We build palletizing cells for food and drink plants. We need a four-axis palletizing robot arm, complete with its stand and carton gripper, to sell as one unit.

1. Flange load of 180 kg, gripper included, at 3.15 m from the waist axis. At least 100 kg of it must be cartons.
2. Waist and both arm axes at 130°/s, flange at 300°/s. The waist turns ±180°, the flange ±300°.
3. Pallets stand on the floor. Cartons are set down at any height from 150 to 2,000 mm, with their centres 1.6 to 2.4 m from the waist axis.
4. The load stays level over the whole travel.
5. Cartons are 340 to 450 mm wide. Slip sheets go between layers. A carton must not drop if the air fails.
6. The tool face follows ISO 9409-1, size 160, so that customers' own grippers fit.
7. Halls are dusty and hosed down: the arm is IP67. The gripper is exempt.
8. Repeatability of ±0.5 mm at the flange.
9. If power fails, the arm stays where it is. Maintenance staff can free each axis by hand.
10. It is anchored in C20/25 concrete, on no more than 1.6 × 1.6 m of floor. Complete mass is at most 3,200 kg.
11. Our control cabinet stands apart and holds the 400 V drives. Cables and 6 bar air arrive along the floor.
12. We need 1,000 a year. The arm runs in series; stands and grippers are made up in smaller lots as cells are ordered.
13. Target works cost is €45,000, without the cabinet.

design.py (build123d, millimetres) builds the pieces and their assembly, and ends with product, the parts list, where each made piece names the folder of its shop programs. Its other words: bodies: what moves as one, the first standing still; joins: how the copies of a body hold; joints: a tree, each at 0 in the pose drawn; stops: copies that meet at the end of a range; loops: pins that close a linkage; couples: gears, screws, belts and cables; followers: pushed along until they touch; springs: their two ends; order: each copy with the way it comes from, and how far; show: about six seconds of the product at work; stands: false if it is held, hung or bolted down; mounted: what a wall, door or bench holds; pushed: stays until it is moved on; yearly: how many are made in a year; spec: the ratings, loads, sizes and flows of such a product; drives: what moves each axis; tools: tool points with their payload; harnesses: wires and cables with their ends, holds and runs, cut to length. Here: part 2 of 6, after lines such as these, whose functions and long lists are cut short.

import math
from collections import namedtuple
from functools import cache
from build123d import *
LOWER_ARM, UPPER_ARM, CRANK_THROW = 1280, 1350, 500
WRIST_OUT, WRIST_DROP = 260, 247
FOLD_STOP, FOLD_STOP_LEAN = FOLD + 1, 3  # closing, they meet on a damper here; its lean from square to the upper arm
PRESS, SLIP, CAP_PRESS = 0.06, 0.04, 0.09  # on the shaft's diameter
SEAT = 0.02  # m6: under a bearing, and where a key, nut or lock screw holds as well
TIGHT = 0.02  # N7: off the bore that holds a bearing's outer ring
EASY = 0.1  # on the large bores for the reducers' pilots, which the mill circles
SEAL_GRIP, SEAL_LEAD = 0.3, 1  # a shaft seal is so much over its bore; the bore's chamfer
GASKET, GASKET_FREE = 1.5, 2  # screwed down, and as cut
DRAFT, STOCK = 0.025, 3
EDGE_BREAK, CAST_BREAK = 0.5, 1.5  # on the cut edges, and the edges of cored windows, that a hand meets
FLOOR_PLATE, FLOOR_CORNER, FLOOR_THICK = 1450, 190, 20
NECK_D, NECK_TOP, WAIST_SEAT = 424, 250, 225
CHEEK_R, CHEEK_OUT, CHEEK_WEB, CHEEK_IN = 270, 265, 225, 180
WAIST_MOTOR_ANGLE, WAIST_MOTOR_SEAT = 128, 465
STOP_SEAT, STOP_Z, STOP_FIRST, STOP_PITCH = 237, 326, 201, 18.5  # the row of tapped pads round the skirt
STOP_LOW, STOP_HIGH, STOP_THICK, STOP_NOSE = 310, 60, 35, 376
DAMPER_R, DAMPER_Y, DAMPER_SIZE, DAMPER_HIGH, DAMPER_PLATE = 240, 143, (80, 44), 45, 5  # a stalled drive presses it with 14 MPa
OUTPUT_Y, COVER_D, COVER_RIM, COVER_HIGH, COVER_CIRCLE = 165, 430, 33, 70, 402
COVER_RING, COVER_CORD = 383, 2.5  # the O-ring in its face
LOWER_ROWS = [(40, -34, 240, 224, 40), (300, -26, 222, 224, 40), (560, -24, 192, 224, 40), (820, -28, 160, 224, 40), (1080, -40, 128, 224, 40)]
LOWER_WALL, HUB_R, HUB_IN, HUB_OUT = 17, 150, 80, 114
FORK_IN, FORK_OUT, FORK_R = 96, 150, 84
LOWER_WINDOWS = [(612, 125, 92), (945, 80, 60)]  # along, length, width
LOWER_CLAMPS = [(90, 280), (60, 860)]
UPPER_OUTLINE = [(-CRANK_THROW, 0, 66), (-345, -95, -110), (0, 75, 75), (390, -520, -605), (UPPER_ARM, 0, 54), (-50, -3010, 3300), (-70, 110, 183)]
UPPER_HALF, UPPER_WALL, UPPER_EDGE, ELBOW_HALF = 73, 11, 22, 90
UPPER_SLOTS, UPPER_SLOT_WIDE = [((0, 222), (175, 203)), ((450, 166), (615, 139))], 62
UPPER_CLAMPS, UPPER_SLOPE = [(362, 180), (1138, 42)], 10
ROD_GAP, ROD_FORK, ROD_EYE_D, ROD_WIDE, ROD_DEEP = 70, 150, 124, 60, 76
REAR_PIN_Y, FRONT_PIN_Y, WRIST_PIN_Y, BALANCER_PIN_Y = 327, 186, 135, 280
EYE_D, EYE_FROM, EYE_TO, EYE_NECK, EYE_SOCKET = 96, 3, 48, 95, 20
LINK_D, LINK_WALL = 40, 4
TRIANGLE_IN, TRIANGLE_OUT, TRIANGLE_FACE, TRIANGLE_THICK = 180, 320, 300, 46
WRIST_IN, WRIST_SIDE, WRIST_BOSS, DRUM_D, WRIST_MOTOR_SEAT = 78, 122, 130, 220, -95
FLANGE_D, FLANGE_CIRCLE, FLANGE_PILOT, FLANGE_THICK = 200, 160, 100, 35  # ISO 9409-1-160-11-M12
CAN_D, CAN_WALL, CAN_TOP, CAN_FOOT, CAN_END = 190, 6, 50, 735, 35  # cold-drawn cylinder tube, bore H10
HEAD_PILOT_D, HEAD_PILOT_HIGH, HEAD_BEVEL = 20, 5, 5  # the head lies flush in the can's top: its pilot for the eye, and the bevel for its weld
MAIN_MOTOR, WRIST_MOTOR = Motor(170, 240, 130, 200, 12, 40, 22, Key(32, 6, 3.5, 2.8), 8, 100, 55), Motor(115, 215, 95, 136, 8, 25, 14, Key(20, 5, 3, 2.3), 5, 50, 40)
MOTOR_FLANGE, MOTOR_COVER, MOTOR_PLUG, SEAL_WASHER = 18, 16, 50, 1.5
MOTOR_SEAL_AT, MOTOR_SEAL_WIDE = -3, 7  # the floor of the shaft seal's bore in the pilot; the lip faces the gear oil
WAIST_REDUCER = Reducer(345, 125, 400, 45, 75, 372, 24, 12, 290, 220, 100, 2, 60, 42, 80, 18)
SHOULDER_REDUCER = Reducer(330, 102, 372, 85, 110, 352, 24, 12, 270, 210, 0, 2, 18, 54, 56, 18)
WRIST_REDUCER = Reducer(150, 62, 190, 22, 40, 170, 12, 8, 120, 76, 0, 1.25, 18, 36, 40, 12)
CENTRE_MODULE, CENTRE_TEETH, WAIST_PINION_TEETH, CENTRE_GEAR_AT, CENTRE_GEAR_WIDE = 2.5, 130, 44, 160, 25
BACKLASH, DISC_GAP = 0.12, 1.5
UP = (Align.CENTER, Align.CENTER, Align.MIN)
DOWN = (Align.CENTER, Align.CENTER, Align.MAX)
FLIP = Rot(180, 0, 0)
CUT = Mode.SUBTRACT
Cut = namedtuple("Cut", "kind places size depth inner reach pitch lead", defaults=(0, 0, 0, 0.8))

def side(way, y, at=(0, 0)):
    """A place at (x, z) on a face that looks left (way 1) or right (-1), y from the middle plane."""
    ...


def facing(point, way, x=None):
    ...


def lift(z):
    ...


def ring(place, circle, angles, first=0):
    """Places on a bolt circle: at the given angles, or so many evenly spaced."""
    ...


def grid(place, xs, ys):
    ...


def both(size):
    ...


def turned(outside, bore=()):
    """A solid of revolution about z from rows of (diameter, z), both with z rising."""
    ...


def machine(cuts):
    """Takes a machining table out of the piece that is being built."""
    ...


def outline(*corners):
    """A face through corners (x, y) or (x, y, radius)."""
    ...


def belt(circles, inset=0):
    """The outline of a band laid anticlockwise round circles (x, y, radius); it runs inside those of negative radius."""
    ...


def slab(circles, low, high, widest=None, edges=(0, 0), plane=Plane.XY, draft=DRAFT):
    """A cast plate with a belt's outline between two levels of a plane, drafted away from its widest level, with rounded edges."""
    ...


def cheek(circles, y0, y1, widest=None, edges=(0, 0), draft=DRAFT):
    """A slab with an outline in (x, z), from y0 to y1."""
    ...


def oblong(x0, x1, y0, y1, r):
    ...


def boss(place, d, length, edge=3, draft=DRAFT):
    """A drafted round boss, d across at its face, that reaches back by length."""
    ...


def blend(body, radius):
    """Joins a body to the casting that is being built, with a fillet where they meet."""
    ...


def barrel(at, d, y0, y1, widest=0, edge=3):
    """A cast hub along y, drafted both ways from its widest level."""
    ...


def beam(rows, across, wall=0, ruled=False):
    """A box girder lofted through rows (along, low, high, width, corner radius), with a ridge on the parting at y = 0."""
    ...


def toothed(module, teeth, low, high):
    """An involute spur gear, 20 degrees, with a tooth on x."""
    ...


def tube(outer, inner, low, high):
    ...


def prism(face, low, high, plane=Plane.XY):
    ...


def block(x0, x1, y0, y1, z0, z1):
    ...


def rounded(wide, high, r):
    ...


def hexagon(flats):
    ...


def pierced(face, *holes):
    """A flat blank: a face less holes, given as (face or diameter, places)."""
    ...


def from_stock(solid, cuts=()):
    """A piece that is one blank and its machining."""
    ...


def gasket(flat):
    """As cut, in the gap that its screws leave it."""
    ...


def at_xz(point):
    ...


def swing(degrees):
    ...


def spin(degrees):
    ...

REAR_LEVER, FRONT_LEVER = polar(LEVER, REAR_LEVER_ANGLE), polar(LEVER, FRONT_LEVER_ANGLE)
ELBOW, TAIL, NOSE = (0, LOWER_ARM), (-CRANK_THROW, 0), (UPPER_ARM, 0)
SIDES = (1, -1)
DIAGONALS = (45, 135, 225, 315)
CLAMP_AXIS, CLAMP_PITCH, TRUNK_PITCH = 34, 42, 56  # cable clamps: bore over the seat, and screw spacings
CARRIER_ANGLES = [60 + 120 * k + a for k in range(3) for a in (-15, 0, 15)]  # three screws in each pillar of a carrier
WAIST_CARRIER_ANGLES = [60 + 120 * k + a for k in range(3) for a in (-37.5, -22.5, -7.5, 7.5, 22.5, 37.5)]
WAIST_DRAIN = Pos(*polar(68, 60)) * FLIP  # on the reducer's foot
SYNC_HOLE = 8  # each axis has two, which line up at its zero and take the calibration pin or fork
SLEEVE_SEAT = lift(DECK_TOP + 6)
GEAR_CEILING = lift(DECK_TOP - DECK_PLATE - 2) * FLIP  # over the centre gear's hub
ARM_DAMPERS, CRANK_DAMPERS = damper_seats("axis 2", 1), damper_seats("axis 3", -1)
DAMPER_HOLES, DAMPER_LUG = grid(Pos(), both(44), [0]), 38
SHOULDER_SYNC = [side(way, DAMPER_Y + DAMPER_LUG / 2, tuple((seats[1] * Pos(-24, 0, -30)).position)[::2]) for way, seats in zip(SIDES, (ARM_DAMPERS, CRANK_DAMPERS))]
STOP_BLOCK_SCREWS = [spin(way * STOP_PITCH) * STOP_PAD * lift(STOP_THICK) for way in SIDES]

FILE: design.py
STOP_BLOCK_CUTS = [Cut("drill", STOP_BLOCK_SCREWS, 13.5, STOP_THICK + 2)]


def stop_block_flat():
    turn = lambda x, y: tuple((spin(STOP_PITCH) * Pos(x, y)).position)[:2]
    back = STOP_SEAT + STOP_THICK
    half = [(STOP_NOSE, 22, 8), (*turn(back, -48), 12), (*turn(back, 25), 5), (*turn(STOP_SEAT, 25), 3), (STOP_SEAT, STOP_SEAT * math.tan(math.radians(STOP_PITCH / 2)), 20)]
    return outline(*half, *[(x, -y, r) for x, y, r in half[::-1]])


def make_stop_block():
    return from_stock(prism(stop_block_flat(), 0, STOP_HIGH), STOP_BLOCK_CUTS)


COVER_SCREWS = ring(lift(25), COVER_CIRCLE, 12, 15)
COVER_PLUGS = ring(lift(50), 322, (90, 150, 270))  # oil: fill, level, drain
GEAR_COVER_CUTS = [
    Cut("face", [FLIP], COVER_D + 6, STOCK, 360),
    Cut("bore", [FLIP], SHOULDER_REDUCER.flange + EASY, 24, 364, lead=1.5),
    Cut("groove", [FLIP], COVER_RING, 0.8 * COVER_CORD, 3),
    Cut("face", [lift(COVER_HIGH)], 240, STOCK, 120),
    Cut("bore", [lift(COVER_HIGH)], MAIN_MOTOR.pilot, 32, 122),
    Cut("rim", [FLIP], COVER_D + 1.8, EDGE_BREAK),
    Cut("rim", [lift(COVER_HIGH)], 233, EDGE_BREAK),
    Cut("face", COVER_SCREWS, 22, 14, reach=40),
    Cut("face", COVER_PLUGS, 34, 9, reach=20),
    Cut("drill", [p * lift(-25) * FLIP for p in COVER_SCREWS], 11, 34),
    Cut("tap", ring(lift(COVER_HIGH), MAIN_MOTOR.circle, DIAGONALS), 12, 21),
    Cut("tap", COVER_PLUGS, 20, 26, reach=22, pitch=1.5),
]


@cache
def gear_cover_casting():
    r = COVER_D / 2
    section = outline((183, -STOCK), (r + 1, -STOCK), (r, COVER_RIM, 6), (188, COVER_RIM + 3, 10), (160, 54, 60), (118, 62, 5), (116, COVER_HIGH + STOCK), (61, COVER_HIGH + STOCK), (62, 40), (125, 40, 40), (182, 24, 4))
    with BuildPart() as cover:
        revolve(section.moved(Plane.XZ.location), Axis.Z)
        for plug in COVER_PLUGS:
            add(boss(plug * lift(STOCK), 32, 16, 0))
    return cover.part


def make_gear_cover():
    return from_stock(gear_cover_casting(), GEAR_COVER_CUTS)


# ================================================================ lower arm, crank and parallel rod


def damper_lug(seat):
    root, tip = 40 - DAMPER_R, DAMPER_SIZE[0] / 2
    return prism(outline((root, 0), (tip, 0, 3), (tip, -36, 12), (root, -90)), *both(DAMPER_LUG), Plane.XZ).moved(seat)


def damper_taps(seats):
    return Cut("tap", [seat * hole for seat in seats for hole in DAMPER_HOLES], 8, 17)


ARM_OUTPUT, CRANK_OUTPUT = side(1, OUTPUT_Y), side(-1, OUTPUT_Y)
ELBOW_DAMPER = facing((-44, 0, 1046), (-1, 0, 0), (0, 1, 0))
*BELLY_AT, BELLY_R = UPPER_OUTLINE[3]  # the hollow of the upper arm's underside, which the damper on the lower arm's front meets
FOLD_DAMPER = at_xz(ELBOW) * swing(FOLD_STOP) * at_xz(BELLY_AT) * swing(-FOLD_STOP_LEAN) * lift(-BELLY_R - DAMPER_HIGH) * spin(90)
ARM_PLATE_SEAT = facing((-29, 0, 815), (-1, 0, 0), (0, 0, 1)) * Rot(-math.degrees(2 * DRAFT), -1.5, 0) * Pos(0, 42)  # on the back, left of the parting
LOWER_HALF = LOWER_ROWS[0][3] / 2
LOWER_CLAMP_SEATS = [facing((x, LOWER_HALF - LOWER_WALL, z), (0, -1, 0), (0, 0, 1)) for x, z in LOWER_CLAMPS]
LOWER_CLAMP_SCREWS = [q for p in LOWER_CLAMP_SEATS for q in grid(p * lift(-UPPER_WALL + 2) * FLIP, [0], both(CLAMP_PITCH))]
FORK_FACES = [side(way, FORK_OUT, ELBOW) for way in SIDES]
LOWER_ARM_CUTS = [
    Cut("face", [ARM_OUTPUT], 2 * HUB_R + 4, STOCK, 50),
    Cut("bore", [ARM_OUTPUT], 60, 42, 52),
    Cut("face", [side(-1, HUB_OUT)], 196, STOCK, 130),
    Cut("bore", [side(-1, HUB_OUT)], 150, 27, 134),  # the two reducers locate arm and crank; the bearing between them floats in this seat
    Cut("face", FORK_FACES, 124, STOCK, 60),
    Cut("bore", FORK_FACES, 72, FORK_OUT - FORK_IN + 2, 59),
    Cut("rim", FORK_FACES, 118, EDGE_BREAK),
    Cut("rim", [ARM_OUTPUT], 2 * HUB_R - 8, EDGE_BREAK),
    Cut("face", LOWER_CLAMP_SCREWS, 14, LOWER_WALL - UPPER_WALL + 2, reach=40),
    Cut("drill", LOWER_CLAMP_SCREWS, 6.6, 12, reach=60),
]
LOWER_ARM_HOLES = [
    Cut("tap", ring(ARM_OUTPUT, SHOULDER_REDUCER.carrier_circle, CARRIER_ANGLES), 16, 44),
    damper_taps([*ARM_DAMPERS, ELBOW_DAMPER, FOLD_DAMPER]),
    Cut("ream", SHOULDER_SYNC[:1], SYNC_HOLE, 12),
    Cut("tap", [facing((-33, 48, z), (-1, 0, 0)) for z in (928, 962)], 6, 12),  # for a user's hose clip
]


@cache
def lower_arm_skin():
    with BuildPart() as arm:
        add(beam(LOWER_ROWS, Plane.XY))
        add(cheek([(-60, 60, 90), (190, -30, 90)], -HUB_IN - 2, HUB_IN + 2, draft=0), mode=CUT)  # the cables' mouth
        for way in SIDES:
            hub = [(0, 0, HUB_R), (176, 70, 50), (150, 230, 40), (40, 240, 40), (-72, 216, -60)]
            add(cheek(hub, way * HUB_IN, way * (HUB_OUT - 1), way * HUB_IN, (4, 10)))
            prong = cheek([(*ELBOW, FORK_R), (-240, 1110, -200), (10, 900, 30), (110, 900, 30), (50, 1110, 76)], way * FORK_IN, way * (FORK_OUT - 2), way * FORK_IN, (5, 14))
            flare = outline((way * (LOWER_HALF - 8), 860), (way * (FORK_OUT + 2), 1150), (way * 200, 1150), (way * 200, 860))
            add(prong - prism(flare, -150, 200, Plane.YZ))
            add(boss(side(way, FORK_OUT + STOCK, ELBOW), 118, 12, 0))
        add(boss(ARM_OUTPUT * lift(STOCK), 2 * HUB_R - 8, 72, 2))
        add(boss(side(-1, HUB_OUT + STOCK), 190, 10, 0))
        add([damper_lug(seat) for seat in ARM_DAMPERS])
        add([slab(oblong(-47, 47, -29, 29, 10), -14, 0, -14, draft=0.3).moved(ELBOW_DAMPER), slab(oblong(-82, 82, -50, 33, 10), -12, 0, -12, draft=0.3).moved(ARM_PLATE_SEAT)])
        add(slab(oblong(-51, 51, -33, 33, 14), -28, 0, -28, draft=0.3).moved(FOLD_DAMPER))
    return arm.part


@cache
def lower_arm_room():
    first, last = LOWER_ROWS[0], LOWER_ROWS[-1]
    with BuildPart() as room:
        add(beam([(first[0] - 30, *first[1:]), *LOWER_ROWS[1:-1], (last[0] + 20, *last[1:])], Plane.XY, LOWER_WALL))
        for way in SIDES:
            add(block(-200, 300, way * HUB_IN, way * 200, -50, 170), mode=CUT)
        for along, length, wide in LOWER_WINDOWS:
            add(prism(rounded(wide, length, wide / 2 - 1), -75, 20, Plane.YZ).moved(lift(along)))
        add(turned([(132, -150), (136, -HUB_IN), (136, 60), (254, 60), (250, 115), (236, OUTPUT_Y - 40), (54, OUTPUT_Y - 40), (51, 200)]).moved(side(1, 0)))
    return room.part


def elbow_core():
    return barrel(ELBOW, 58, -180, 180, edge=0)


def make_lower_arm():
    with BuildPart() as arm:
        add(lower_arm_skin())
        add([lower_arm_room(), elbow_core()], mode=CUT)
        machine(LOWER_ARM_CUTS + LOWER_ARM_HOLES)
    return arm.part


ROD_FORK_FACES = [side(way, ROD_FORK / 2, TAIL) for way in SIDES]
ROD_LOCK = facing((-CRANK_THROW - 68, -52, 0), (-1, 0, 0))
ROD_FORK_CUTS = [  # alike on the crank and the upper arm's tail
    Cut("face", ROD_FORK_FACES, 84, STOCK + 2, 40),
    Cut("bore", ROD_FORK_FACES, 50, 45, 41),
    Cut("slot", [Pos(-CRANK_THROW, 0, 43) * FLIP], (106, ROD_GAP), 86, 10, 26),
]
CRANK_IN = 120
CRANK_CUTS = [
    Cut("face", [CRANK_OUTPUT], 284, STOCK, 50),
    Cut("face", [side(1, -CRANK_IN)], 136, STOCK, 50, 110),
    Cut("bore", [CRANK_OUTPUT], 60, OUTPUT_Y - CRANK_IN + 1, 52),
    *ROD_FORK_CUTS,
    Cut("rim", [CRANK_OUTPUT], 278, EDGE_BREAK),
    Cut("rim", ROD_FORK_FACES[:1], 78, EDGE_BREAK),
]
CRANK_HOLES = [
    Cut("tap", ring(CRANK_OUTPUT, SHOULDER_REDUCER.carrier_circle, CARRIER_ANGLES), 16, 48),
    damper_taps(CRANK_DAMPERS),
    Cut("ream", SHOULDER_SYNC[1:], SYNC_HOLE, 12),
    Cut("tap", [ROD_LOCK], 10, 48),
]


def rod_fork_bosses():
    return [barrel(TAIL, 78, *sorted((way * (ROD_GAP / 2 - STOCK), way * (ROD_FORK / 2 + STOCK))), way * 45, 0) for way in SIDES]


@cache
def crank_skin():
    web = [(-100, -161, -123, -128, 128), (-200, -160, -121, -104, 88), (-280, -150, -106, -88, 62), (-400, -78, -38, -70, 62), (-CRANK_THROW, -73, -39, -64, 64)]  # x, y from and to, z from and to
    with BuildPart() as crank:
        add(barrel((0, 0), 356, 2 - OUTPUT_Y, -CRANK_IN - 2, -140, 6))
        add(boss(CRANK_OUTPUT * lift(STOCK), 278, 10, 0))
        add(boss(side(1, STOCK - CRANK_IN), 130, 10, 0))
        add(Solid.make_loft([belt(oblong(*row[1:], 10)).moved(Plane.YZ.offset(row[0]).location) for row in web], ruled=True))
        add(barrel(TAIL, 130, -74, -38, -50, 8))
        add(cheek([(*TAIL, 66), (-305, -52, 34)], 38, 73, 38, (4, 10)))
        add(cheek([(-392, -42, 23), (-305, -54, 23)], -112, 60, -20))  # bridge under the rod
        add(rod_fork_bosses() + [damper_lug(seat) for seat in CRANK_DAMPERS])
    return crank.part


def crank_cores():
    return [barrel((0, 0), 51, -195, -90, -140, 0), turned([(40, -195), (44, -140), (42, 105), (40, 135)]).moved(side(1, 0, TAIL))]


def make_crank():
    with BuildPart() as crank:
        add(crank_skin())
        add(crank_cores(), mode=CUT)
        machine(CRANK_CUTS + CRANK_HOLES)
    return crank.part


ROD_ENDS = (0, 0), ELBOW
ROD_CUTS = [
    Cut("face", [side(way, ROD_WIDE / 2, end) for way in SIDES for end in ROD_ENDS], ROD_EYE_D + 6, STOCK, 70),
    Cut("bore", [side(1, ROD_WIDE / 2, end) for end in ROD_ENDS], 80, ROD_WIDE + 0.5, 72, lead=0),
    Cut("bore", [side(1, ROD_WIDE / 2, end) for end in ROD_ENDS], 90 - TIGHT, ROD_WIDE / 2 + 11.5, 80, lead=SEAL_LEAD),
    Cut("undercut", [side(1, ROD_WIDE / 2, end) for end in ROD_ENDS], 93.5, ROD_WIDE / 2 - 11.5, 3.15),  # DIN 472
    Cut("lead", [side(-1, ROD_WIDE / 2, end) for end in ROD_ENDS], 80, SEAL_LEAD),
    Cut("rim", [side(way, ROD_WIDE / 2, end) for way in SIDES for end in ROD_ENDS], ROD_EYE_D, EDGE_BREAK),
]
ROD_NIPPLES = [facing((-ROD_EYE_D / 2 - DRAFT * (ROD_WIDE / 2 + STOCK), 0, z), (-1, 0, 0)) for _, z in ROD_ENDS]  # over the bearings' grease grooves
ROD_HOLES = [Cut("drill", ROD_NIPPLES, 4, 20), Cut("tap", ROD_NIPPLES, 6, 8)]


@cache
def parallel_rod_skin():
    half, flute = ROD_DEEP / 2, [(0, 100, 22), (0, LOWER_ARM - 100, 22)]
    shank = [(0, 0, 58), (half + 200, 150, -200), (half + 200, LOWER_ARM - 150, -200), (*ELBOW, 58), (-half - 200, LOWER_ARM - 150, -200), (-half - 200, 150, -200)]
    with BuildPart() as rod:
        add(cheek(shank, 3 - ROD_WIDE / 2, ROD_WIDE / 2 - 3, edges=(9, 9)))
        for way in SIDES:
            add(cheek(flute, way * 13, way * ROD_WIDE / 2, way * ROD_WIDE / 2, (6, 0), 0.3), mode=CUT)
        blend([barrel(end, ROD_EYE_D, *both(ROD_WIDE + 2 * STOCK), edge=2) for end in ROD_ENDS], 3)
    return rod.part


def parallel_rod_cores():
    return [barrel(end, 71, -60, 60, edge=0) for end in ROD_ENDS]


def make_parallel_rod():
    with BuildPart() as rod:
        add(parallel_rod_skin())
        add(parallel_rod_cores(), mode=CUT)
        machine(ROD_CUTS + ROD_HOLES)
    return rod.part


# ================================================================ upper arm, triangle and wrist housing

ELBOW_FACES = [side(way, ELBOW_HALF) for way in SIDES]
NOSE_FACES = [side(way, UPPER_HALF + 2, NOSE) for way in SIDES]
UPPER_CLAMP_SEATS = [side(1, UPPER_WALL - UPPER_HALF, at) * spin(UPPER_SLOPE) for at in UPPER_CLAMPS]
UPPER_CLAMP_SCREWS = [q for p in UPPER_CLAMP_SEATS for q in grid(p * lift(2 - UPPER_WALL) * FLIP, [0], both(CLAMP_PITCH))]
ELBOW_BEARING_Y, NOSE_BORES = 55, (48, 46)  # stepped, so that the wrist shaft's seal lands pass them freely
PIN_LONG, PIN_WASHER = 48, (56, 8)
PIN_BACK = lift(-PIN_LONG - 1) * FLIP  # behind a pivot pin, where its washer bears
UPPER_ARM_CUTS = [
    Cut("face", ELBOW_FACES, 160, STOCK, 85),
    Cut("bore", ELBOW_FACES, 100 - TIGHT, ELBOW_HALF - ELBOW_BEARING_Y, 86),
    Cut("face", NOSE_FACES, 76, STOCK, 30),
    *[Cut("bore", [face], d, 50, 35) for face, d in zip(NOSE_FACES, NOSE_BORES)],
    Cut("rim", ELBOW_FACES, 150, EDGE_BREAK),
    Cut("rim", NOSE_FACES, 70, EDGE_BREAK),
    Cut("face", UPPER_CLAMP_SCREWS, 20, 4),
    Cut("drill", UPPER_CLAMP_SCREWS, 6.6, 12, reach=20),
    *ROD_FORK_CUTS,
    Cut("rim", ROD_FORK_FACES, 78, EDGE_BREAK),
]
UPPER_ARM_HOLES = [Cut("tap", [ROD_LOCK], 10, 48)]


@cache
def upper_arm_skin():
    with BuildPart() as arm:
        add(cheek(UPPER_OUTLINE, -UPPER_HALF, UPPER_HALF, edges=(UPPER_EDGE, UPPER_EDGE)))
        for way in SIDES:  # the elbow's bearing housings, with their haunches
            blend(cheek([(0, 0, 82), (250, 110, 14), (10, 100, 40)], way * 42, way * (UPPER_HALF + 8), way * 42, (6, 7)), 8)
            blend(boss(side(way, ELBOW_HALF + STOCK), 150, 20, 2), 5)
            add(boss(side(way, UPPER_HALF + 2 + STOCK, NOSE), 70, 15, 0))
        add(barrel((0, 0), 56, -50, 50, edge=0))  # closes the grease room round the tie rod
        beads = [[(*end, UPPER_SLOT_WIDE / 2 + 11) for end in ends] for ends in UPPER_SLOTS] + [[(p.position.X, p.position.Z, 17) for p in UPPER_CLAMP_SCREWS[2:]]]
        add(rod_fork_bosses() + [cheek(bead, -UPPER_HALF - 2, UPPER_HALF + 2, edges=(1.5, 1.5)) for bead in beads])
    return arm.part


def upper_slot(ends):
    """Through both walls, chamfered at its mouths, with the core's prints."""
    face, r = UPPER_HALF + 2, UPPER_SLOT_WIDE / 2
    half = [(face - CAST_BREAK, r), (face, r + CAST_BREAK), (face + 33, r + CAST_BREAK - 1)]
    rows = [*[(-y, size) for y, size in half[::-1]], (0, r + 2), *half]
    return Solid.make_loft([belt([(*end, size) for end in ends]).moved(Plane.XZ.offset(y).location) for y, size in rows], ruled=True)


@cache
def upper_arm_room():
    inside = [(-340, 78, 48), *[(x, z, r - UPPER_WALL) for x, z, r in UPPER_OUTLINE[2:]]]
    with BuildPart() as room:
        add(cheek(inside, UPPER_WALL - UPPER_HALF, UPPER_HALF - UPPER_WALL, edges=(12, 12)))
        add(cheek([(UPPER_ARM - 95, -50, 40), (UPPER_ARM + 70, -70, 50), (UPPER_ARM + 70, 0, 30), (UPPER_ARM - 60, 0, 30)], -36, 36, edges=(20, 20)))  # the cables leave under the nose
        add(slab(oblong(-185, -32, -36, 36, 34), -45, 50, draft=0))  # and enter behind the elbow
        for way in SIDES:
            add(boss(side(-way, -42), 140, 40, 6), mode=CUT)
            add(boss(side(-way, -38, NOSE), 92, 40, 4), mode=CUT)
        add(barrel((0, 0), 56, -50, 50, edge=0), mode=CUT)
        add([upper_slot(ends) for ends in UPPER_SLOTS])
    return room.part


@cache
def upper_arm_cores():
    half = [(30, 0), (30, 46), (62, 46), (64, 51), (90, 51), (86, 120)]
    fork = [(-588, -98, 12), (-340, -98, 12), (-345, 0, 12), (-362, 76, -50), (-424, 158, 12), (-588, 158, 12)]
    gap = cheek(fork, -ROD_GAP / 2 - STOCK, ROD_GAP / 2 + STOCK).cut(*rod_fork_bosses())
    return [turned([(d, -z) for d, z in half[:0:-1]] + half[1:]).moved(side(1, 0)), gap + barrel(TAIL, 40, -105, 105, edge=0), upper_arm_room() + barrel(NOSE, 34, -105, 105, edge=0)]


def make_upper_arm():
    with BuildPart() as arm:
        add(upper_arm_skin())
        add(upper_arm_cores(), mode=CUT)
        machine(UPPER_ARM_CUTS + UPPER_ARM_HOLES)
    return arm.part


TRIANGLE_PINS = [side(-1, REAR_PIN_Y, REAR_LEVER), side(1, -FRONT_PIN_Y, FRONT_LEVER)]
TRIANGLE_LIP = (215, 275)  # the cups of its two bearings stand back to back on it
TRIANGLE_CUTS = [
    Cut("face", [side(-1, TRIANGLE_OUT)], 126, STOCK, 70, 15),
    Cut("bore", [side(-1, TRIANGLE_OUT)], 90 - TIGHT, TRIANGLE_OUT - TRIANGLE_LIP[1], 70, 12),
    Cut("face", [side(1, -TRIANGLE_IN)], 126, STOCK, 70),
    Cut("bore", [side(1, -TRIANGLE_IN)], 90 - TIGHT, TRIANGLE_LIP[0] - TRIANGLE_IN, 70, lead=SEAL_LEAD),
    Cut("face", TRIANGLE_PINS, 94, STOCK, 28, 15),
    Cut("bore", TRIANGLE_PINS, 40, 52, 30, 15),
    Cut("rim", TRIANGLE_PINS, 86, EDGE_BREAK),
    Cut("rim", [side(-1, TRIANGLE_OUT), side(1, -TRIANGLE_IN)], 116, EDGE_BREAK),
    Cut("face", [pin * PIN_BACK for pin in TRIANGLE_PINS], PIN_WASHER[0] + 2, 10, 28, 15),
]


def triangle_plate(under, thick):
    """The kinked plate, from so far under its outer face: the rear wing leans out, the front wing in."""
    face = [(-500, -REAR_PIN_Y + 2), (-140, -TRIANGLE_FACE), (55, -TRIANGLE_FACE), (330, -238), (420, -238)]
    return prism(outline(*[(x, y + under) for x, y in face], *[(x, y + under + thick) for x, y in face[::-1]]), -100, 400)


@cache
def triangle_skin():
    rim = [(0, 0, 52), (*FRONT_LEVER, 30), (40, 650, -420), (-110, 130, 112), (*REAR_LEVER, 32)]
    pockets = [[(105, 118, 14), (262, 246, 12), (95, 206, 14)], [(-175, 112, 16), (-180, 196, 16), (-345, 170, 12)]]
    with BuildPart() as triangle:
        add(cheek(rim, -340, -170, -277) & triangle_plate(0, TRIANGLE_THICK))
        for pocket in pockets:
            add(cheek(pocket, -340, -200, -340) & triangle_plate(-5, 20), mode=CUT)
            add(cheek(pocket, -320, -170, -170) & triangle_plate(TRIANGLE_THICK - 15, 20), mode=CUT)
        add(cheek(oblong(-72, -12, 150, 190, 8), -TRIANGLE_FACE - 1, 30 - TRIANGLE_FACE, -TRIANGLE_FACE - 1, draft=0.1), mode=CUT)
        add(cheek(oblong(-125, 45, 78, 205, 20), 24 - TRIANGLE_FACE, -240, -240, draft=0.1), mode=CUT)
        add(barrel((0, 0), 116, -TRIANGLE_OUT - STOCK, STOCK - TRIANGLE_IN, -277, 0))
        add(barrel(REAR_LEVER, 86, -REAR_PIN_Y - STOCK, -268, -277, 2))
        add(barrel(FRONT_LEVER, 86, -250, STOCK - FRONT_PIN_Y, -240, 2))
        add(boss(side(1, -240, FRONT_LEVER), 62, 12, 2, 0.15), mode=CUT)
    return triangle.part


def triangle_cores():
    return [barrel((0, 0), 69, -350, -150, -277, 0), barrel(REAR_LEVER, 30, -355, -245, -277, 0), barrel(FRONT_LEVER, 29, -300, -160, -277, 0)]


def make_triangle():
    with BuildPart() as triangle:
        add(triangle_skin())
        add(triangle_cores(), mode=CUT)
        machine(TRIANGLE_CUTS)
    return triangle.part


WRIST_OUTPUT = Pos(WRIST_OUT, 0, FLANGE_THICK - WRIST_DROP)
WRIST_CASE_SEAT = WRIST_OUTPUT * lift(WRIST_REDUCER.top) * FLIP

WRIST_MOTOR_AT = Pos(WRIST_OUT, 0, WRIST_MOTOR_SEAT) * spin(90)
WRIST_FACES = [side(way, WRIST_BOSS) for way in SIDES]
WRIST_PIN = side(-1, WRIST_PIN_Y, FRONT_LEVER)
WRIST_CLAMP = Pos(165, -128, -150) * FLIP
WRIST_FILL = facing((WRIST_OUT + DRUM_D / 2 + 3, 0, -132), (1, 0, 0))  # at the oil's level
WRIST_DRAIN = lift(-8) * FLIP  # in the carrier's spigot, the lowest place of the oil room
WRIST_BEARING_Y = 90
WRIST_CUTS = [
    Cut("face", [WRIST_CASE_SEAT], DRUM_D + 6, STOCK, 140),
    Cut("bore", [WRIST_CASE_SEAT], WRIST_REDUCER.body, 26, 142),
    Cut("tap", ring(WRIST_CASE_SEAT, WRIST_REDUCER.case_circle, WRIST_REDUCER.case_screws), 8, 20),
    Cut("pad", [WRIST_MOTOR_AT], (126, 126), STOCK, 10, 110),
    Cut("bore", [WRIST_MOTOR_AT * lift(-28) * FLIP], WRIST_MOTOR.pilot, 32, 88, 52, lead=0),
    Cut("lead", [WRIST_MOTOR_AT], WRIST_MOTOR.pilot, 2, reach=110),
    Cut("face", [WRIST_FILL], 30, STOCK, reach=20),
    Cut("face", WRIST_FACES, 104, STOCK, 50, 30),
    Cut("bore", WRIST_FACES, 62, WRIST_BOSS - WRIST_IN + 1, 54, 30, lead=0),
    Cut("bore", WRIST_FACES, 72 - TIGHT, WRIST_BOSS - WRIST_BEARING_Y, 62, 30),
    Cut("lead", [side(way, WRIST_BEARING_Y) for way in SIDES], 62, SEAL_LEAD, reach=50),
    Cut("face", [WRIST_PIN], 100, STOCK, 28, 30),
    Cut("face", [WRIST_PIN * PIN_BACK], PIN_WASHER[0] + 2, 2, 28, 110),
    Cut("bore", [WRIST_PIN], 40, 52, 30, 30),
    Cut("rim", [WRIST_CASE_SEAT], DRUM_D, EDGE_BREAK),
    Cut("rim", WRIST_FACES, 96, EDGE_BREAK),
    Cut("rim", [WRIST_PIN], 90, EDGE_BREAK),
]
WRIST_HOLES = [
    Cut("tap", ring(WRIST_MOTOR_AT, WRIST_MOTOR.circle, DIAGONALS), 8, 20),
    Cut("tap", grid(WRIST_CLAMP, [0], both(CLAMP_PITCH)), 6, 14),
    Cut("tap", [WRIST_FILL], 12, 46, pitch=1.5),
    Cut("ream", [facing((WRIST_OUT + DRUM_D / 2, 0, -160), (1, 0, 0))], SYNC_HOLE, 12),
]


@cache
def wrist_housing_skin():
    foot = WRIST_CASE_SEAT.position.Z - STOCK
    keel = [(0, 0, 46), (170, -112, 42), (275, -128, 26)]
    with BuildPart() as wrist:
        add(cheek([*keel, (*FRONT_LEVER, 48), (92, 52, -32)], -WRIST_SIDE, -WRIST_IN - 6, -WRIST_IN - 6, (8, 5)))  # right side, with the lever
        add(cheek([(150, -30, 14), (262, -95, 14), (322, 168, 12), (290, 178, 12)], -WRIST_SIDE - 1, 9 - WRIST_SIDE, -WRIST_SIDE - 1, draft=0.6), mode=CUT)
        add(cheek([*keel, (270, -85, 26)], WRIST_IN + 6, WRIST_SIDE, WRIST_IN + 6, (5, 8)))
        add(turned([(DRUM_D, foot), (DRUM_D, WRIST_MOTOR_SEAT - 14), (DRUM_D - 20, WRIST_MOTOR_SEAT - 3)]).moved(Pos(WRIST_OUT, 0)))
        add(slab(oblong(-59, 59, -59, 59, 10), -6, STOCK, -6).moved(WRIST_MOTOR_AT))
        add(prism(outline((78, -92, 5), (128, -156, 8), (190, -156), (190, -126), (138, -126, 10), (96, -78, 5)), -WRIST_IN - 12, WRIST_IN + 12, Plane.XZ))  # floor
        for way in SIDES:
            blend(barrel((0, 0), 96, *sorted((way * WRIST_IN, way * (WRIST_BOSS + STOCK))), way * (WRIST_IN + 5), 2), 5)
        blend(boss(WRIST_PIN * lift(STOCK), 90, 30, 2), 5)
        add(slab(oblong(-17, 17, -32, 32, 8), -22, 0, 0, draft=0).moved(WRIST_CLAMP))
        add(slab(oblong(-18, 18, -40, 30, 2), 0, 12, 0, draft=0).moved(WRIST_CLAMP), mode=CUT)
        add(boss(WRIST_FILL * lift(STOCK), 24, 13, 2))
    return wrist.part


def wrist_housing_cores():
    room = turned([(144, -200), (143, WRIST_MOTOR_SEAT - 32), (135, WRIST_MOTOR_SEAT - 28), (88, WRIST_MOTOR_SEAT - 28), (88, WRIST_MOTOR_SEAT + 30)])
    return [room.moved(Pos(WRIST_OUT, 0)), barrel((0, 0), 50, -160, 160, edge=0), barrel(FRONT_LEVER, 28, -165, 20, edge=0)]


def make_wrist_housing():
    with BuildPart() as wrist:
        add(wrist_housing_skin())
        add(wrist_housing_cores(), mode=CUT)
        machine(WRIST_CUTS + WRIST_HOLES)
    return wrist.part


EYE_MIDDLE = (EYE_FROM + EYE_TO) / 2
EYE_MOUTH = facing((0, EYE_NECK, EYE_MIDDLE), (0, 1, 0))
EYE_SIDES = [lift(EYE_TO), lift(EYE_FROM) * FLIP]
EYE_BORES = [
    Cut("bore", [lift(EYE_TO)], 62, EYE_TO - EYE_FROM + 0.5, 54, lead=0),
    Cut("bore", [lift(EYE_TO)], 72 - TIGHT, EYE_TO - 14, 62),
    Cut("lead", [lift(EYE_FROM) * FLIP], 62, SEAL_LEAD),
]
LINK_EYE_CUTS = [
    Cut("face", EYE_SIDES, EYE_D + 8, STOCK, 50),
    *EYE_BORES,
    Cut("face", [EYE_MOUTH], 56, STOCK),
    Cut("recess", [EYE_MOUTH], LINK_D + 0.2, EYE_SOCKET),
]
EYE_SOLE = facing((0, CAN_TOP, EYE_MIDDLE), (0, 1, 0), (1, 0, 0))
BALANCER_EYE_CUTS = [
    Cut("face", EYE_SIDES, EYE_D + 52, STOCK, 50),
    Cut("pad", [EYE_SOLE], (EYE_D + 16, 64), STOCK, 10),
    Cut("recess", [EYE_SOLE], HEAD_PILOT_D + 0.2, HEAD_PILOT_HIGH + 1),
]


@cache
def link_eye_skin():
    with BuildPart() as eye:
        add(turned([(EYE_D, EYE_FROM - STOCK), (EYE_D + 2, EYE_MIDDLE), (EYE_D, EYE_TO + STOCK)]))
        blend(slab([(0, 0, EYE_D / 2 - 2), (0, 58, 22)], EYE_FROM + 4, EYE_TO - 4, edges=(9, 9)), 8)
        socket = turned([(40, 42 - EYE_NECK), (50, -28), (50, STOCK + 1)]).moved(EYE_MOUTH)
        add(socket & slab(oblong(-50, 50, 0, EYE_NECK + STOCK, 5), -10, 60, EYE_MIDDLE))
    return eye.part


def link_eye_core():
    return turned([(53, -25), (56, EYE_MIDDLE), (53, 76)])


def make_link_eye():
    with BuildPart() as eye:
        add(link_eye_skin())
        add(link_eye_core(), mode=CUT)
        machine(LINK_EYE_CUTS)
    return eye.part


def balancer_eye_skin():
    heels = [(x, CAN_TOP, STOCK) for x in both(EYE_D - 10)]
    return slab([(0, 0, EYE_D / 2 + 1), *heels[::-1]], EYE_FROM - STOCK, EYE_TO + STOCK)


def make_balancer_eye():
    """It has no neck and stands on the can's head, so that the springs have the can's whole length"""
    with BuildPart() as eye:
        add(balancer_eye_skin())
        add(link_eye_core(), mode=CUT)
        machine(BALANCER_EYE_CUTS + EYE_BORES)
    return eye.part


# ================================================================ bought: screws, bearings, seals

CAP_HEADS = {3: (5.5, 2.5), 4: (7, 3), 5: (8.5, 4), 6: (10, 5), 8: (13, 6), 10: (16, 8), 12: (18, 10), 16: (24, 14)}  # ISO 4762: head, key
HEX_HEADS = {16: (24, 10, 14.8), 20: (30, 12.5, 18), 24: (36, 15, 21.5)}  # ISO 4017 and 4032: flats, head, nut


def make_screw(standard):
    kind, size = standard.split(" M")
    d, length = map(int, size.split("x"))
    with BuildPart() as screw:
        add(turned([(d - 1.2, -length), (d, 0.6 - length), (d, 0)]))
        if kind == "ISO4762":
            head, key = CAP_HEADS[d]
            add(turned([(head, 0), (head, 0.9 * d), (0.88 * head, d)]))
            add(prism(hexagon(key), 0.45 * d, d), mode=CUT)
        elif kind == "ISO4017":
            extrude(hexagon(HEX_HEADS[d][0]), HEX_HEADS[d][1])
        elif kind == "ISO10642":
            add(turned([(d, -0.62 * d), (2.24 * d, 0)]))
            extrude(hexagon(0.6 * d), -0.36 * d, mode=CUT)
        elif kind == "ISO7380":
            add(turned([(1.75 * d, 0), (1.75 * d, 0.08 * d), (1.58 * d, 0.22 * d), (0.72 * d, 0.55 * d)]))
            add(prism(hexagon(0.6 * d), 0.2 * d, d), mode=CUT)
        elif kind == "ISO4026":
            extrude(hexagon(d / 2), -d / 2, mode=CUT)
    return screw.part


def make_nut(d):
    """ISO 10511, self-locking."""
    with BuildPart() as nut:
        extrude(hexagon(HEX_HEADS[d][0]), HEX_HEADS[d][2])
        Cylinder(0.47 * HEX_HEADS[d][0], HEX_HEADS[d][2] + 0.3 * d, align=UP)
        Hole(d / 2)
    return nut.part


def make_ring(bore, outside, wide):
    """A washer, bush or dowel."""
    return tube(outside, bore, 0, wide)


def make_jam_nut():
    """ISO 4035 M12 x 1.25."""
    return from_stock(prism(pierced(hexagon(18), (12, [Pos()])), 0, 6))


def make_spring_pin(d, length):
    """ISO 8752, as it sits in its hole."""
    with BuildPart() as pin:
        add(tube(d, 0.6 * d, 0, length))
        add(block(0, d, -0.5, 0.5, 0, length), mode=CUT)
    return pin.part


def make_key(key):
    with BuildPart() as bar:
        with BuildSketch():
            SlotOverall(key.long, key.wide)
        extrude(amount=key.wide)
    return bar.part


def make_lock_nut(d, outside, thick):
    """DIN 981."""
    with BuildPart() as nut:
        add(turned([(outside, 0), (outside, thick - 2), (outside - 4, thick)], [(d, 0), (d, thick)]))
        with PolarLocations(outside / 2, 4):
            Box(5, 6, thick, align=UP, mode=CUT)
    return nut.part


def make_outer_ring(bore, outside, wide):
    race = outside - 0.25 * (outside - bore)
    rib = race - 0.15 * (outside - bore)
    return turned([(outside - 1.5, 0), (outside, 0.75), (outside, wide - 0.75), (outside - 1.5, wide)], [(rib, 0), (rib, 2.45), (race, 2.45), (race, wide - 2.45), (rib, wide - 2.45), (rib, wide)])


def make_inner_ring(bore, outside, wide):
    """With its rolling elements."""
    roller = (outside - bore) / 4
    with BuildPart() as inner:
        add(tube(bore + 1.2 * roller, bore, 0, wide))
        with Locations(*ring(lift(2.5), (outside + bore) / 2, int(2.2 * (outside + bore) / 2 / roller))):
            Cylinder(roller / 2 - 0.04, wide - 5, align=UP)
    return inner.part


def make_taper_cup(bore, outside, wide):
    step = outside - bore
    return turned([(outside - 2, 0), (outside, 1), (outside, 0.8 * wide)], [(outside - 0.4 * step, 0), (outside - 0.4 * step + 0.43 * wide, 0.8 * wide)])


def make_taper_cone(bore, outside, wide):
    step = outside - bore
    race = lambda z: outside - 0.4 * step + 0.43 * z / 0.8 - 0.08
    with BuildPart() as cone:
        add(turned([(race(2), 2), (race(wide - 4), wide - 4)]))
        with PolarLocations(outside / 2, 18):  # gaps between the rollers
            Box(step, 0.07 * step, wide, align=UP, mode=CUT)
        add(turned([(bore + 0.22 * step, 1.5), (bore + 0.32 * step, wide - 4), (bore + 0.45 * step, wide - 4), (bore + 0.45 * step, wide)]))
        Hole(bore / 2)
    return cone.part


def make_seal(bore, outside, wide):
    """DIN 3760 A."""
    with BuildPart() as seal:
        add(tube(outside + SEAL_GRIP, bore, 0, wide))
        add(tube(outside - 4, bore + 5, 2, wide), mode=CUT)
    return seal.part


def make_o_ring(outside, cord):
    with BuildPart() as rubber:
        Torus(outside / 2 - 0.4 * cord, cord / 2)
    return rubber.part


def o_ring_groove(outside, cord, z):
    return tube(outside + 2, outside - 1.6 * cord, z - 0.66 * cord, z + 0.66 * cord)


def make_oil_plug(d):
    """DIN 908, with its sealing ring."""
    with BuildPart() as plug:
        add(turned([(d, -12), (d, 0), (d + 5, 0), (d + 5, 5)]))
        add(prism(hexagon(d / 2), -2, 5), mode=CUT)
    return plug.part


def make_drain_coupling():
    with BuildPart() as coupling:
        add(turned([(20, -12), (20, 26), (34, 28), (34, 54), (28, 58)]))
        extrude(hexagon(27), 12)
    return coupling.part


def make_damper():
    with BuildPart() as damper:
        extrude(rounded(*DAMPER_SIZE, 5), DAMPER_HIGH)
        chamfer(damper.edges().group_by(Axis.Z)[-1], 1.5)
        with Locations(*[hole * lift(DAMPER_HIGH) for hole in DAMPER_HOLES]):
            CounterBoreHole(4.5, 7, DAMPER_HIGH - DAMPER_PLATE)
    return damper.part


GREASE_NIPPLE_D = 6  # thread, major diameter
GREASE_NIPPLE_DEEP = 5.5  # length of the thread
GREASE_NIPPLE_AF = 7  # hexagon, across flats
GREASE_NIPPLE_BODY = 3  # height of the hexagon
GREASE_NIPPLE_ANGLE = 0  # the head's lean from the thread's axis
GREASE_NIPPLE_Z = 3  # height at which the head's axis leaves the thread's
GREASE_NIPPLE_OUT = 0  # along the head's axis to its foot
GREASE_NIPPLE_HEAD = 6.5  # diameter of the head's bead, which the coupler grips


def make_grease_nipple_nipple():
    lean = math.radians(GREASE_NIPPLE_ANGLE)
    along = (math.sin(lean), 0, math.cos(lean))
    with BuildPart() as nipple:
        Cylinder(GREASE_NIPPLE_D / 2, GREASE_NIPPLE_DEEP, align=(Align.CENTER, Align.CENTER, Align.MAX))
        chamfer(nipple.edges().group_by(Axis.Z)[0], 0.6)
        with BuildSketch():
            RegularPolygon(GREASE_NIPPLE_AF / 2, 6, major_radius=False, rotation=30)  # a flat faces +x
        extrude(amount=GREASE_NIPPLE_BODY)
        with BuildSketch(Plane(origin=(0, 0, GREASE_NIPPLE_Z), x_dir=(along[2], 0, -along[0]), z_dir=(0, -1, 0))):  # half the head
            f = GREASE_NIPPLE_OUT
            Polygon((0, 0), (3, 0), (3, f), (2.45, f + 1.4), (2.45, f + 2.8), (GREASE_NIPPLE_HEAD / 2, f + 3.8), (GREASE_NIPPLE_HEAD / 2, f + 4.9), (1.6, f + 7.5), (0, f + 7.5), align=None)
        revolve(axis=Axis((0, 0, GREASE_NIPPLE_Z), along))
        with Locations(Plane(origin=(0, 0, GREASE_NIPPLE_Z), x_dir=(along[2], 0, -along[0]), z_dir=along).offset(GREASE_NIPPLE_OUT + 7.5)):
            Cylinder(1, 1, mode=Mode.SUBTRACT)
            with Locations((0, 0, -0.9)):
                Sphere(0.9)  # the ball that closes it
        with Locations((0, 0, -GREASE_NIPPLE_DEEP)):
            Cylinder(1.25, GREASE_NIPPLE_DEEP + GREASE_NIPPLE_Z, align=(Align.CENTER, Align.CENTER, Align.MIN), mode=Mode.SUBTRACT)
    return nipple.part


# DIN 472 90 x 3, as it sits in its groove
CIRCLIP_T = 3  # ring thickness
CIRCLIP_LUG = 8.6  # height of the lugs, across the ring
CIRCLIP_B = 7.6  # ring's width opposite the gap
CIRCLIP_HOLE = 3.5  # plier holes
CIRCLIP_GROOVE = 93.5  # groove diameter
CIRCLIP_GAP = 11  # gap between the lugs, fitted


def make_circlip_ring():
    outer = CIRCLIP_GROOVE / 2  # it presses on the groove's floor
    reach, across = outer - CIRCLIP_LUG + CIRCLIP_HOLE, CIRCLIP_GAP / 2 + CIRCLIP_HOLE  # a plier hole from the middle of the ring, and of the gap
    turn = math.asin(across / reach)
    with BuildPart() as ring:
        with BuildSketch() as flat:
            Circle(outer + CIRCLIP_B)
            with Locations((0, -0.2 * CIRCLIP_B)):
                Circle(outer - 0.8 * CIRCLIP_B, mode=Mode.SUBTRACT)  # off centre: the ring thins towards its lugs
            with Locations(Location((0, 0, 0), (0, 0, math.degrees(turn)))):
                with Locations((-CIRCLIP_GAP / 4, -outer)):
                    Rectangle(2 * CIRCLIP_HOLE + CIRCLIP_GAP / 2, 2 * CIRCLIP_LUG)
            mirror(about=Plane.YZ)
            Circle(outer, mode=Mode.INTERSECT)
            Rectangle(CIRCLIP_GAP, 2 * outer, align=(Align.CENTER, Align.MAX), mode=Mode.SUBTRACT)
            fillet(flat.vertices(), 0.2 * CIRCLIP_B)
            with Locations(*[(side * across, -reach * math.cos(turn)) for side in (-1, 1)]):
                Circle(CIRCLIP_HOLE / 2, mode=Mode.SUBTRACT)  # for the pliers
        extrude(amount=CIRCLIP_T)
    return ring.part


def make_anchor():
    """What stands above the concrete: stud, washer and nut."""
    with BuildPart() as anchor:
        add(turned([(20, -FLOOR_THICK), (20, 0), (37, 0), (37, 3), (20, 3), (20, 36), (17, 38)]))
        add(prism(hexagon(30), 3, 21))
    return anchor.part


# ================================================================ motors and reducers


def motor_levels(m):
    """Up from the flange: front bearing, stator from and to, rear bearing, brake from and to, resolver, cover."""
    end = m.length - MOTOR_COVER - GASKET
    return 4, 30, end - 108, end - 98, end - 78, end - 48, end - 40, end


def motor_section(m):
    half, flat = m.square / 2, (m.circle / 2 - 0.9 * m.screw) * math.sqrt(2) - m.square / 2
    return outline(*[(*tuple((spin(90 * k) * Pos(half, y)).position)[:2], m.square / 8) for k in range(4) for y in (-flat, flat)])


def motor_cover_screws(m, z):
    return ring(lift(z), m.square - 11, 4)


def motor_socket(m):
    return facing((0, -m.square / 2, motor_levels(m)[-1] - 30), (0, -1, 0), (1, 0, 0))


def motor_cuts(m):
    return [Cut("tap", motor_cover_screws(m, motor_levels(m)[-1]), 4, 11), Cut("tap", [motor_socket(m)], 32, 14, pitch=1.5), Cut("drill", ring(lift(MOTOR_FLANGE), m.circle, DIAGONALS), m.screw + 1.5, MOTOR_FLANGE)]


def make_motor_housing(m):
    front, low, high, rear, brake, _, _, end = motor_levels(m)
    room, seat = m.square - 24, 2 * m.shaft
    with BuildPart() as housing:
        extrude(motor_section(m), end)
        with Locations(*ring(lift(MOTOR_FLANGE), m.circle, DIAGONALS)):
            Cylinder(1.5 * m.screw, end - 55, align=UP, mode=CUT)
        extrude(rounded(m.square, m.square, m.screw), MOTOR_FLANGE)
        add(turned([(m.pilot - 2, -10), (m.pilot - SLIP, -9), (m.pilot - SLIP, 0)]))
        add(o_ring_groove(m.pilot, 3, -4.5), mode=CUT)
        add(tube(m.seal, 0, MOTOR_SEAL_AT - MOTOR_SEAL_WIDE, MOTOR_SEAL_AT), mode=CUT)
        add(turned([(m.shaft + 0.2, -10), (m.shaft + 0.2, front), (seat, front), (seat, front + 16), (room, front + 16), (room, rear), (seat, rear), (seat, brake), (room, brake), (room, end)]), mode=CUT)
        machine(motor_cuts(m))
    return housing.part


def air_gap(m):
    return round(0.56 * m.square)


def make_motor_stator(m):
    _, low, high, *_ = motor_levels(m)
    with BuildPart() as stator:
        add(tube(m.square - 24, air_gap(m) + 1, low, high))
        with Locations(*ring(lift(low), air_gap(m) + 12, 12)):
            Cylinder(2, high - low, align=UP, mode=CUT)
        add(tube(m.square - 34, air_gap(m) + 18, low - 8, high + 8))  # winding heads
    return stator.part


def rotor_cuts(m):
    return [Cut("tap", [lift(2 * m.shank - 10) * FLIP], m.bolt, 2 * m.bolt + 2)]


def draw_bolt_seat(m):
    return rotor_cuts(m)[0].places[0] * lift(m.bolt_long - 2 * m.bolt)


def make_motor_rotor(m):
    front, low, high, rear, brake, top, resolver, end = motor_levels(m)
    d, gap, plate = m.shaft, air_gap(m) - 1, m.square - 54
    shaft = [(d, -14), (d, front + 16), (d + 8, front + 16), (d + 8, low), (gap, low), (gap, high), (d + 8, high), (d + 8, rear), (d, rear)]
    tail = [(d, brake + 5), (plate, brake + 5), (plate, brake + 9), (d, brake + 9), (d, top + 2), (16, top + 2), (16, resolver), (30, resolver), (30, resolver + 20)]
    with BuildPart() as rotor:
        add(turned(shaft + tail, [(m.shank + 2, -14), (m.shank, -13), (m.shank, 2 * m.shank - 10)]))
        add(block(0, m.shank / 2 + m.key.hub, *both(m.key.wide + SEAT), -14, 2 * m.shank - 10), mode=CUT)
        machine(rotor_cuts(m))
    return rotor.part


def make_motor_bearing(m):
    with BuildPart() as bearing:
        add(tube(2 * m.shaft, m.shaft + 0.06, 0, 16))
        add([tube(1.75 * m.shaft, 1.25 * m.shaft, z, z + 1) for z in (0, 15)], mode=CUT)
    return bearing.part


def make_motor_seal(m):
    return make_seal(m.shaft, m.seal, MOTOR_SEAL_WIDE)


def make_motor_brake(m):
    *_, low, high, _, _ = motor_levels(m)
    bore, room = m.shaft + 4, m.square - 50
    return turned([(m.square - 34, low), (m.square - 34, high)], [(bore, low), (bore, low + 4.8), (room, low + 4.8), (room, low + 9.2), (bore, low + 9.2), (bore, high)])


def make_resolver(m):
    *_, low, level, _ = motor_levels(m)
    return turned([(64, low), (64, low + 3), (52, low + 3), (52, level + 20)], [(46, low), (46, level), (31, level), (31, level + 20)])


def motor_cover_cuts(m):
    return [Cut("recess", [FLIP], m.square - 26, MOTOR_COVER - 5), Cut("drill", [p * FLIP for p in motor_cover_screws(m, 0)], 4.5, MOTOR_COVER - 4), Cut("recess", motor_cover_screws(m, MOTOR_COVER), 7.6, 5)]


def make_motor_cover(m):
    return from_stock(prism(motor_section(m), 0, MOTOR_COVER), motor_cover_cuts(m))


def motor_gasket_flat(m):
    return pierced(motor_section(m), (m.square - 24, [Pos()]), (4.5, motor_cover_screws(m, 0)))


def make_motor_gasket(m):
    return gasket(motor_gasket_flat(m))


def make_motor_plug(angled):
    with BuildPart() as plug:
        Cylinder(16, 10, align=DOWN)
        extrude(rounded(MOTOR_PLUG, MOTOR_PLUG, 6), 36 if angled else 14)
    return plug.part


def pinion_rows(m, module, teeth, low, high):
    """Up from the teeth: a neck that stops on the motor's shaft, and the keyed shank that a bolt draws into it."""
    tip, neck, end = module * (teeth + 2), min(module * (teeth - 2.5) - 1, m.shaft - 2), 2 * m.shank - 14
    return [(tip, low), (tip, high), (neck, high), (neck, -14), (m.shank + SEAT, -14), (m.shank + SEAT, end - 2), (m.shank - 1.5, end)]


def pinion_bore(m, low):
    head, hole, seat = math.ceil(CAP_HEADS[m.bolt][0]) + 1, m.bolt + 0.5, draw_bolt_seat(m).position.Z
    return [(head, low), (head, seat), (hole, seat), (hole, 2 * m.shank - 14)]


def sun_pinion(m, r, motor_seat):
    low = r.length + 4 - motor_seat
    return m, r.module, r.sun, low, low + r.wide + 2


SHOULDER_MOTOR_SEAT = CHEEK_OUT + COVER_HIGH - OUTPUT_Y
PINIONS = {
    "waist": (MAIN_MOTOR, CENTRE_MODULE, WAIST_PINION_TEETH, WAIST_SEAT + CENTRE_GEAR_AT - WAIST_MOTOR_SEAT - 1, WAIST_SEAT + CENTRE_GEAR_AT + CENTRE_GEAR_WIDE - WAIST_MOTOR_SEAT + 1),
    "shoulder": sun_pinion(MAIN_MOTOR, SHOULDER_REDUCER, SHOULDER_MOTOR_SEAT),
    "wrist": sun_pinion(WRIST_MOTOR, WRIST_REDUCER, WRIST_MOTOR_SEAT + WRIST_DROP - FLANGE_THICK),
}


def keyway(m):
    floor = facing((m.shank / 2 - m.key.shaft, 0, m.shank - 14), (1, 0, 0), (0, 0, 1))
    return Cut("slot", [floor], (m.key.long, m.key.wide), m.key.shaft, m.key.wide / 2, 12)


def make_pinion(m, module, teeth, low, high):
    # the flanks are hobbed and hardened, but not ground
    with BuildPart() as pinion:
        add(turned(pinion_rows(m, module, teeth, low, high)[2:]))
        add(toothed(module, teeth, low, high))
        add(turned(pinion_bore(m, low)), mode=CUT)
        machine([keyway(m)])
    return pinion.part


def ratio(r):
    return 1 + r.planet / r.sun * r.pins


def reducer_levels(r):
    """Up from the output face: seal, main bearing, two cycloid discs, main bearing."""
    seal, low, wide, high = (round(share * r.length) for share in (0.15, 0.24, 0.18, 0.8))
    return seal, low, low + wide, (low + wide + high) / 2, high


def main_bearing(r):
    return round(0.76 * r.body), round(0.9 * r.body), round(0.18 * r.length)


def pin_ring(r):
    return round(0.85 * r.body), round(1.2 * r.body / r.pins)


def planet_places(r):
    return [spin(120 * k) * Pos(r.module * (r.sun + r.planet) / 2, 0) * spin(180 / r.planet) for k in range(3)]


def pillars(r, grow=0):
    arc = Edge.make_circle(r.carrier_circle / 2, start_angle=45, end_angle=75)
    with BuildSketch() as pillar:
        SlotArc(arc, 0.08 * r.body + grow)
    face = pillar.face() if pillar.face().normal_at().Z > 0 else -pillar.face()
    return [face.moved(spin(120 * k)) for k in range(3)]


def make_reducer_case(r):
    (seal, low, _, _, high), (_, seat, wide), (circle, pin) = reducer_levels(r), main_bearing(r), pin_ring(r)
    d, flange, top = r.body - SLIP, r.flange - SLIP, max(r.top, r.length)
    outside = [(d - 2, seal), (d, seal + 1), (d, r.seat), (flange, r.seat), (flange, r.top)] + [(d, r.top), (d, top - 1), (d - 2, top)] * (top > r.top)
    with BuildPart() as case:
        add(turned(outside, [(seat, seal), (seat, low + wide), (circle, low + wide), (circle, high), (seat, high), (seat, top)]))
        with Locations(*ring(lift(low + wide), circle, r.pins)):
            Cylinder(pin / 2, high - low - wide, align=UP)
        with Locations(*ring(lift(r.seat), r.case_circle, r.case_screws)):
            Cylinder(r.screw / 2 + 0.5, r.top - r.seat, align=UP, mode=CUT)
        add(o_ring_groove(r.body, 3, o_ring_level(r)), mode=CUT)
        if r.hollow:  # retainer of the upper main bearing, round the planet gears
            add(tube(seat + 20, r.module * (r.sun + 2 * r.planet + 3), top, top + 12))
    return case.part


def o_ring_level(r):
    return r.seat - 8 if r is SHOULDER_REDUCER else r.top + 8


FLANGE_SCREW_ANGLES = [60 + 120 * k + a for k in range(3) for a in (-26, 0, 26)]


def carrier_cuts(r):
    if r is SHOULDER_REDUCER:
        return [Cut("drill", ring(lift(r.length), r.carrier_circle, CARRIER_ANGLES), 17, r.length)]
    if r is WAIST_REDUCER:
        return [Cut("tap", ring(FLIP, r.carrier_circle, WAIST_CARRIER_ANGLES), 16, 30), Cut("tap", [WAIST_DRAIN], 10, 52, pitch=1)]
    return [Cut("tap", ring(FLIP, r.carrier_circle, FLANGE_SCREW_ANGLES), 10, 18), Cut("tap", [WRIST_DRAIN], 12, 34, pitch=1.5)]


def make_reducer_carrier(r):
    (_, low, _, _, high), (seat, _, wide) = reducer_levels(r), main_bearing(r)
    with BuildPart() as carrier:
        add(turned([(r.output - 2, 0), (r.output - SLIP, 1), (r.output - SLIP, low), (seat, low), (seat, low + wide)]))
        add([prism(pillar, low + wide, high) for pillar in pillars(r)])
        add(turned([(seat, high), (seat, high + wide), (seat + 6, high + wide), (seat + 6, r.length)]))
        with Locations(*[p * lift(low) for p in planet_places(r)]):
            Cylinder(round(0.11 * r.body) / 2 + 0.04, r.length, align=UP, mode=CUT)
        if r.hollow:  # the tube that keeps the oil from the cables
            add(tube(r.hollow, 0, 1, SLEEVE_SEAT.position.Z - WAIST_SEAT - 2))
            Hole(r.hollow / 2 - 4)
        else:
            spigot = (60 if r is SHOULDER_REDUCER else 40) - SLIP
            add(turned([(spigot - 2, -8), (spigot, -7), (spigot, 0)]))
        machine(carrier_cuts(r))
    return carrier.part


def make_cycloid_disc(r):
    """One lobe fewer than there are pins; drawn clear of them."""
    (circle, pin), (*_, low, high) = pin_ring(r), reducer_levels(r)
    with BuildPart() as wheel:
        with BuildSketch():
            Circle((circle - pin) / 2 - 0.3)
            with PolarLocations(circle / 2 - 0.2 * pin, r.pins - 1):
                Circle(0.7 * pin, mode=CUT)
            with Locations(*planet_places(r)):
                Circle(0.07 * r.body + 1.6, mode=CUT)
            add(pillars(r, 5), mode=CUT)
            Circle(r.hollow / 2 + 0.1 * r.body / (1 + 6 * bool(r.hollow)), mode=CUT)
        extrude(amount=high - low - DISC_GAP / 2)
    return wheel.part


def make_eccentric_shaft(r):
    _, low, first, second, _ = reducer_levels(r)
    with BuildPart() as shaft:
        add(tube(round(0.11 * r.body), 0, low + 0.1, r.length + 5))
        with Locations((1.5, 0, first + 0.2), (-1.5, 0, second + 0.2)):
            Cylinder(0.07 * r.body, second - first - 0.4, align=UP)
        add(toothed(r.module, r.planet, r.length + 5, r.length + 5 + r.wide))
    return shaft.part


def make_centre_gear():
    r, top = WAIST_REDUCER, CENTRE_GEAR_AT + CENTRE_GEAR_WIDE
    with BuildPart() as gear:
        add(toothed(r.module, r.sun, r.length + 0.1, CENTRE_GEAR_AT))
        add(toothed(CENTRE_MODULE, CENTRE_TEETH, CENTRE_GEAR_AT, top))
        add(tube(290, 130, CENTRE_GEAR_AT + 10, top), mode=CUT)
        add(tube(130, 0, top, GEAR_CEILING.position.Z - WAIST_SEAT - 1))
        Hole(r.hollow / 2 + 0.04)
    return gear.part


CABLE_SLEEVE = [(86, -150), (88, -148), (88, 0), (160, 0), (160, 8), (104, 8), (100, 14)], [(78, -150), (78, 4), (82, 10), (92, 14)]
CABLE_SLEEVE_CUTS = [Cut("drill", ring(lift(8), 144, 3, 60), 6.6, 10)]
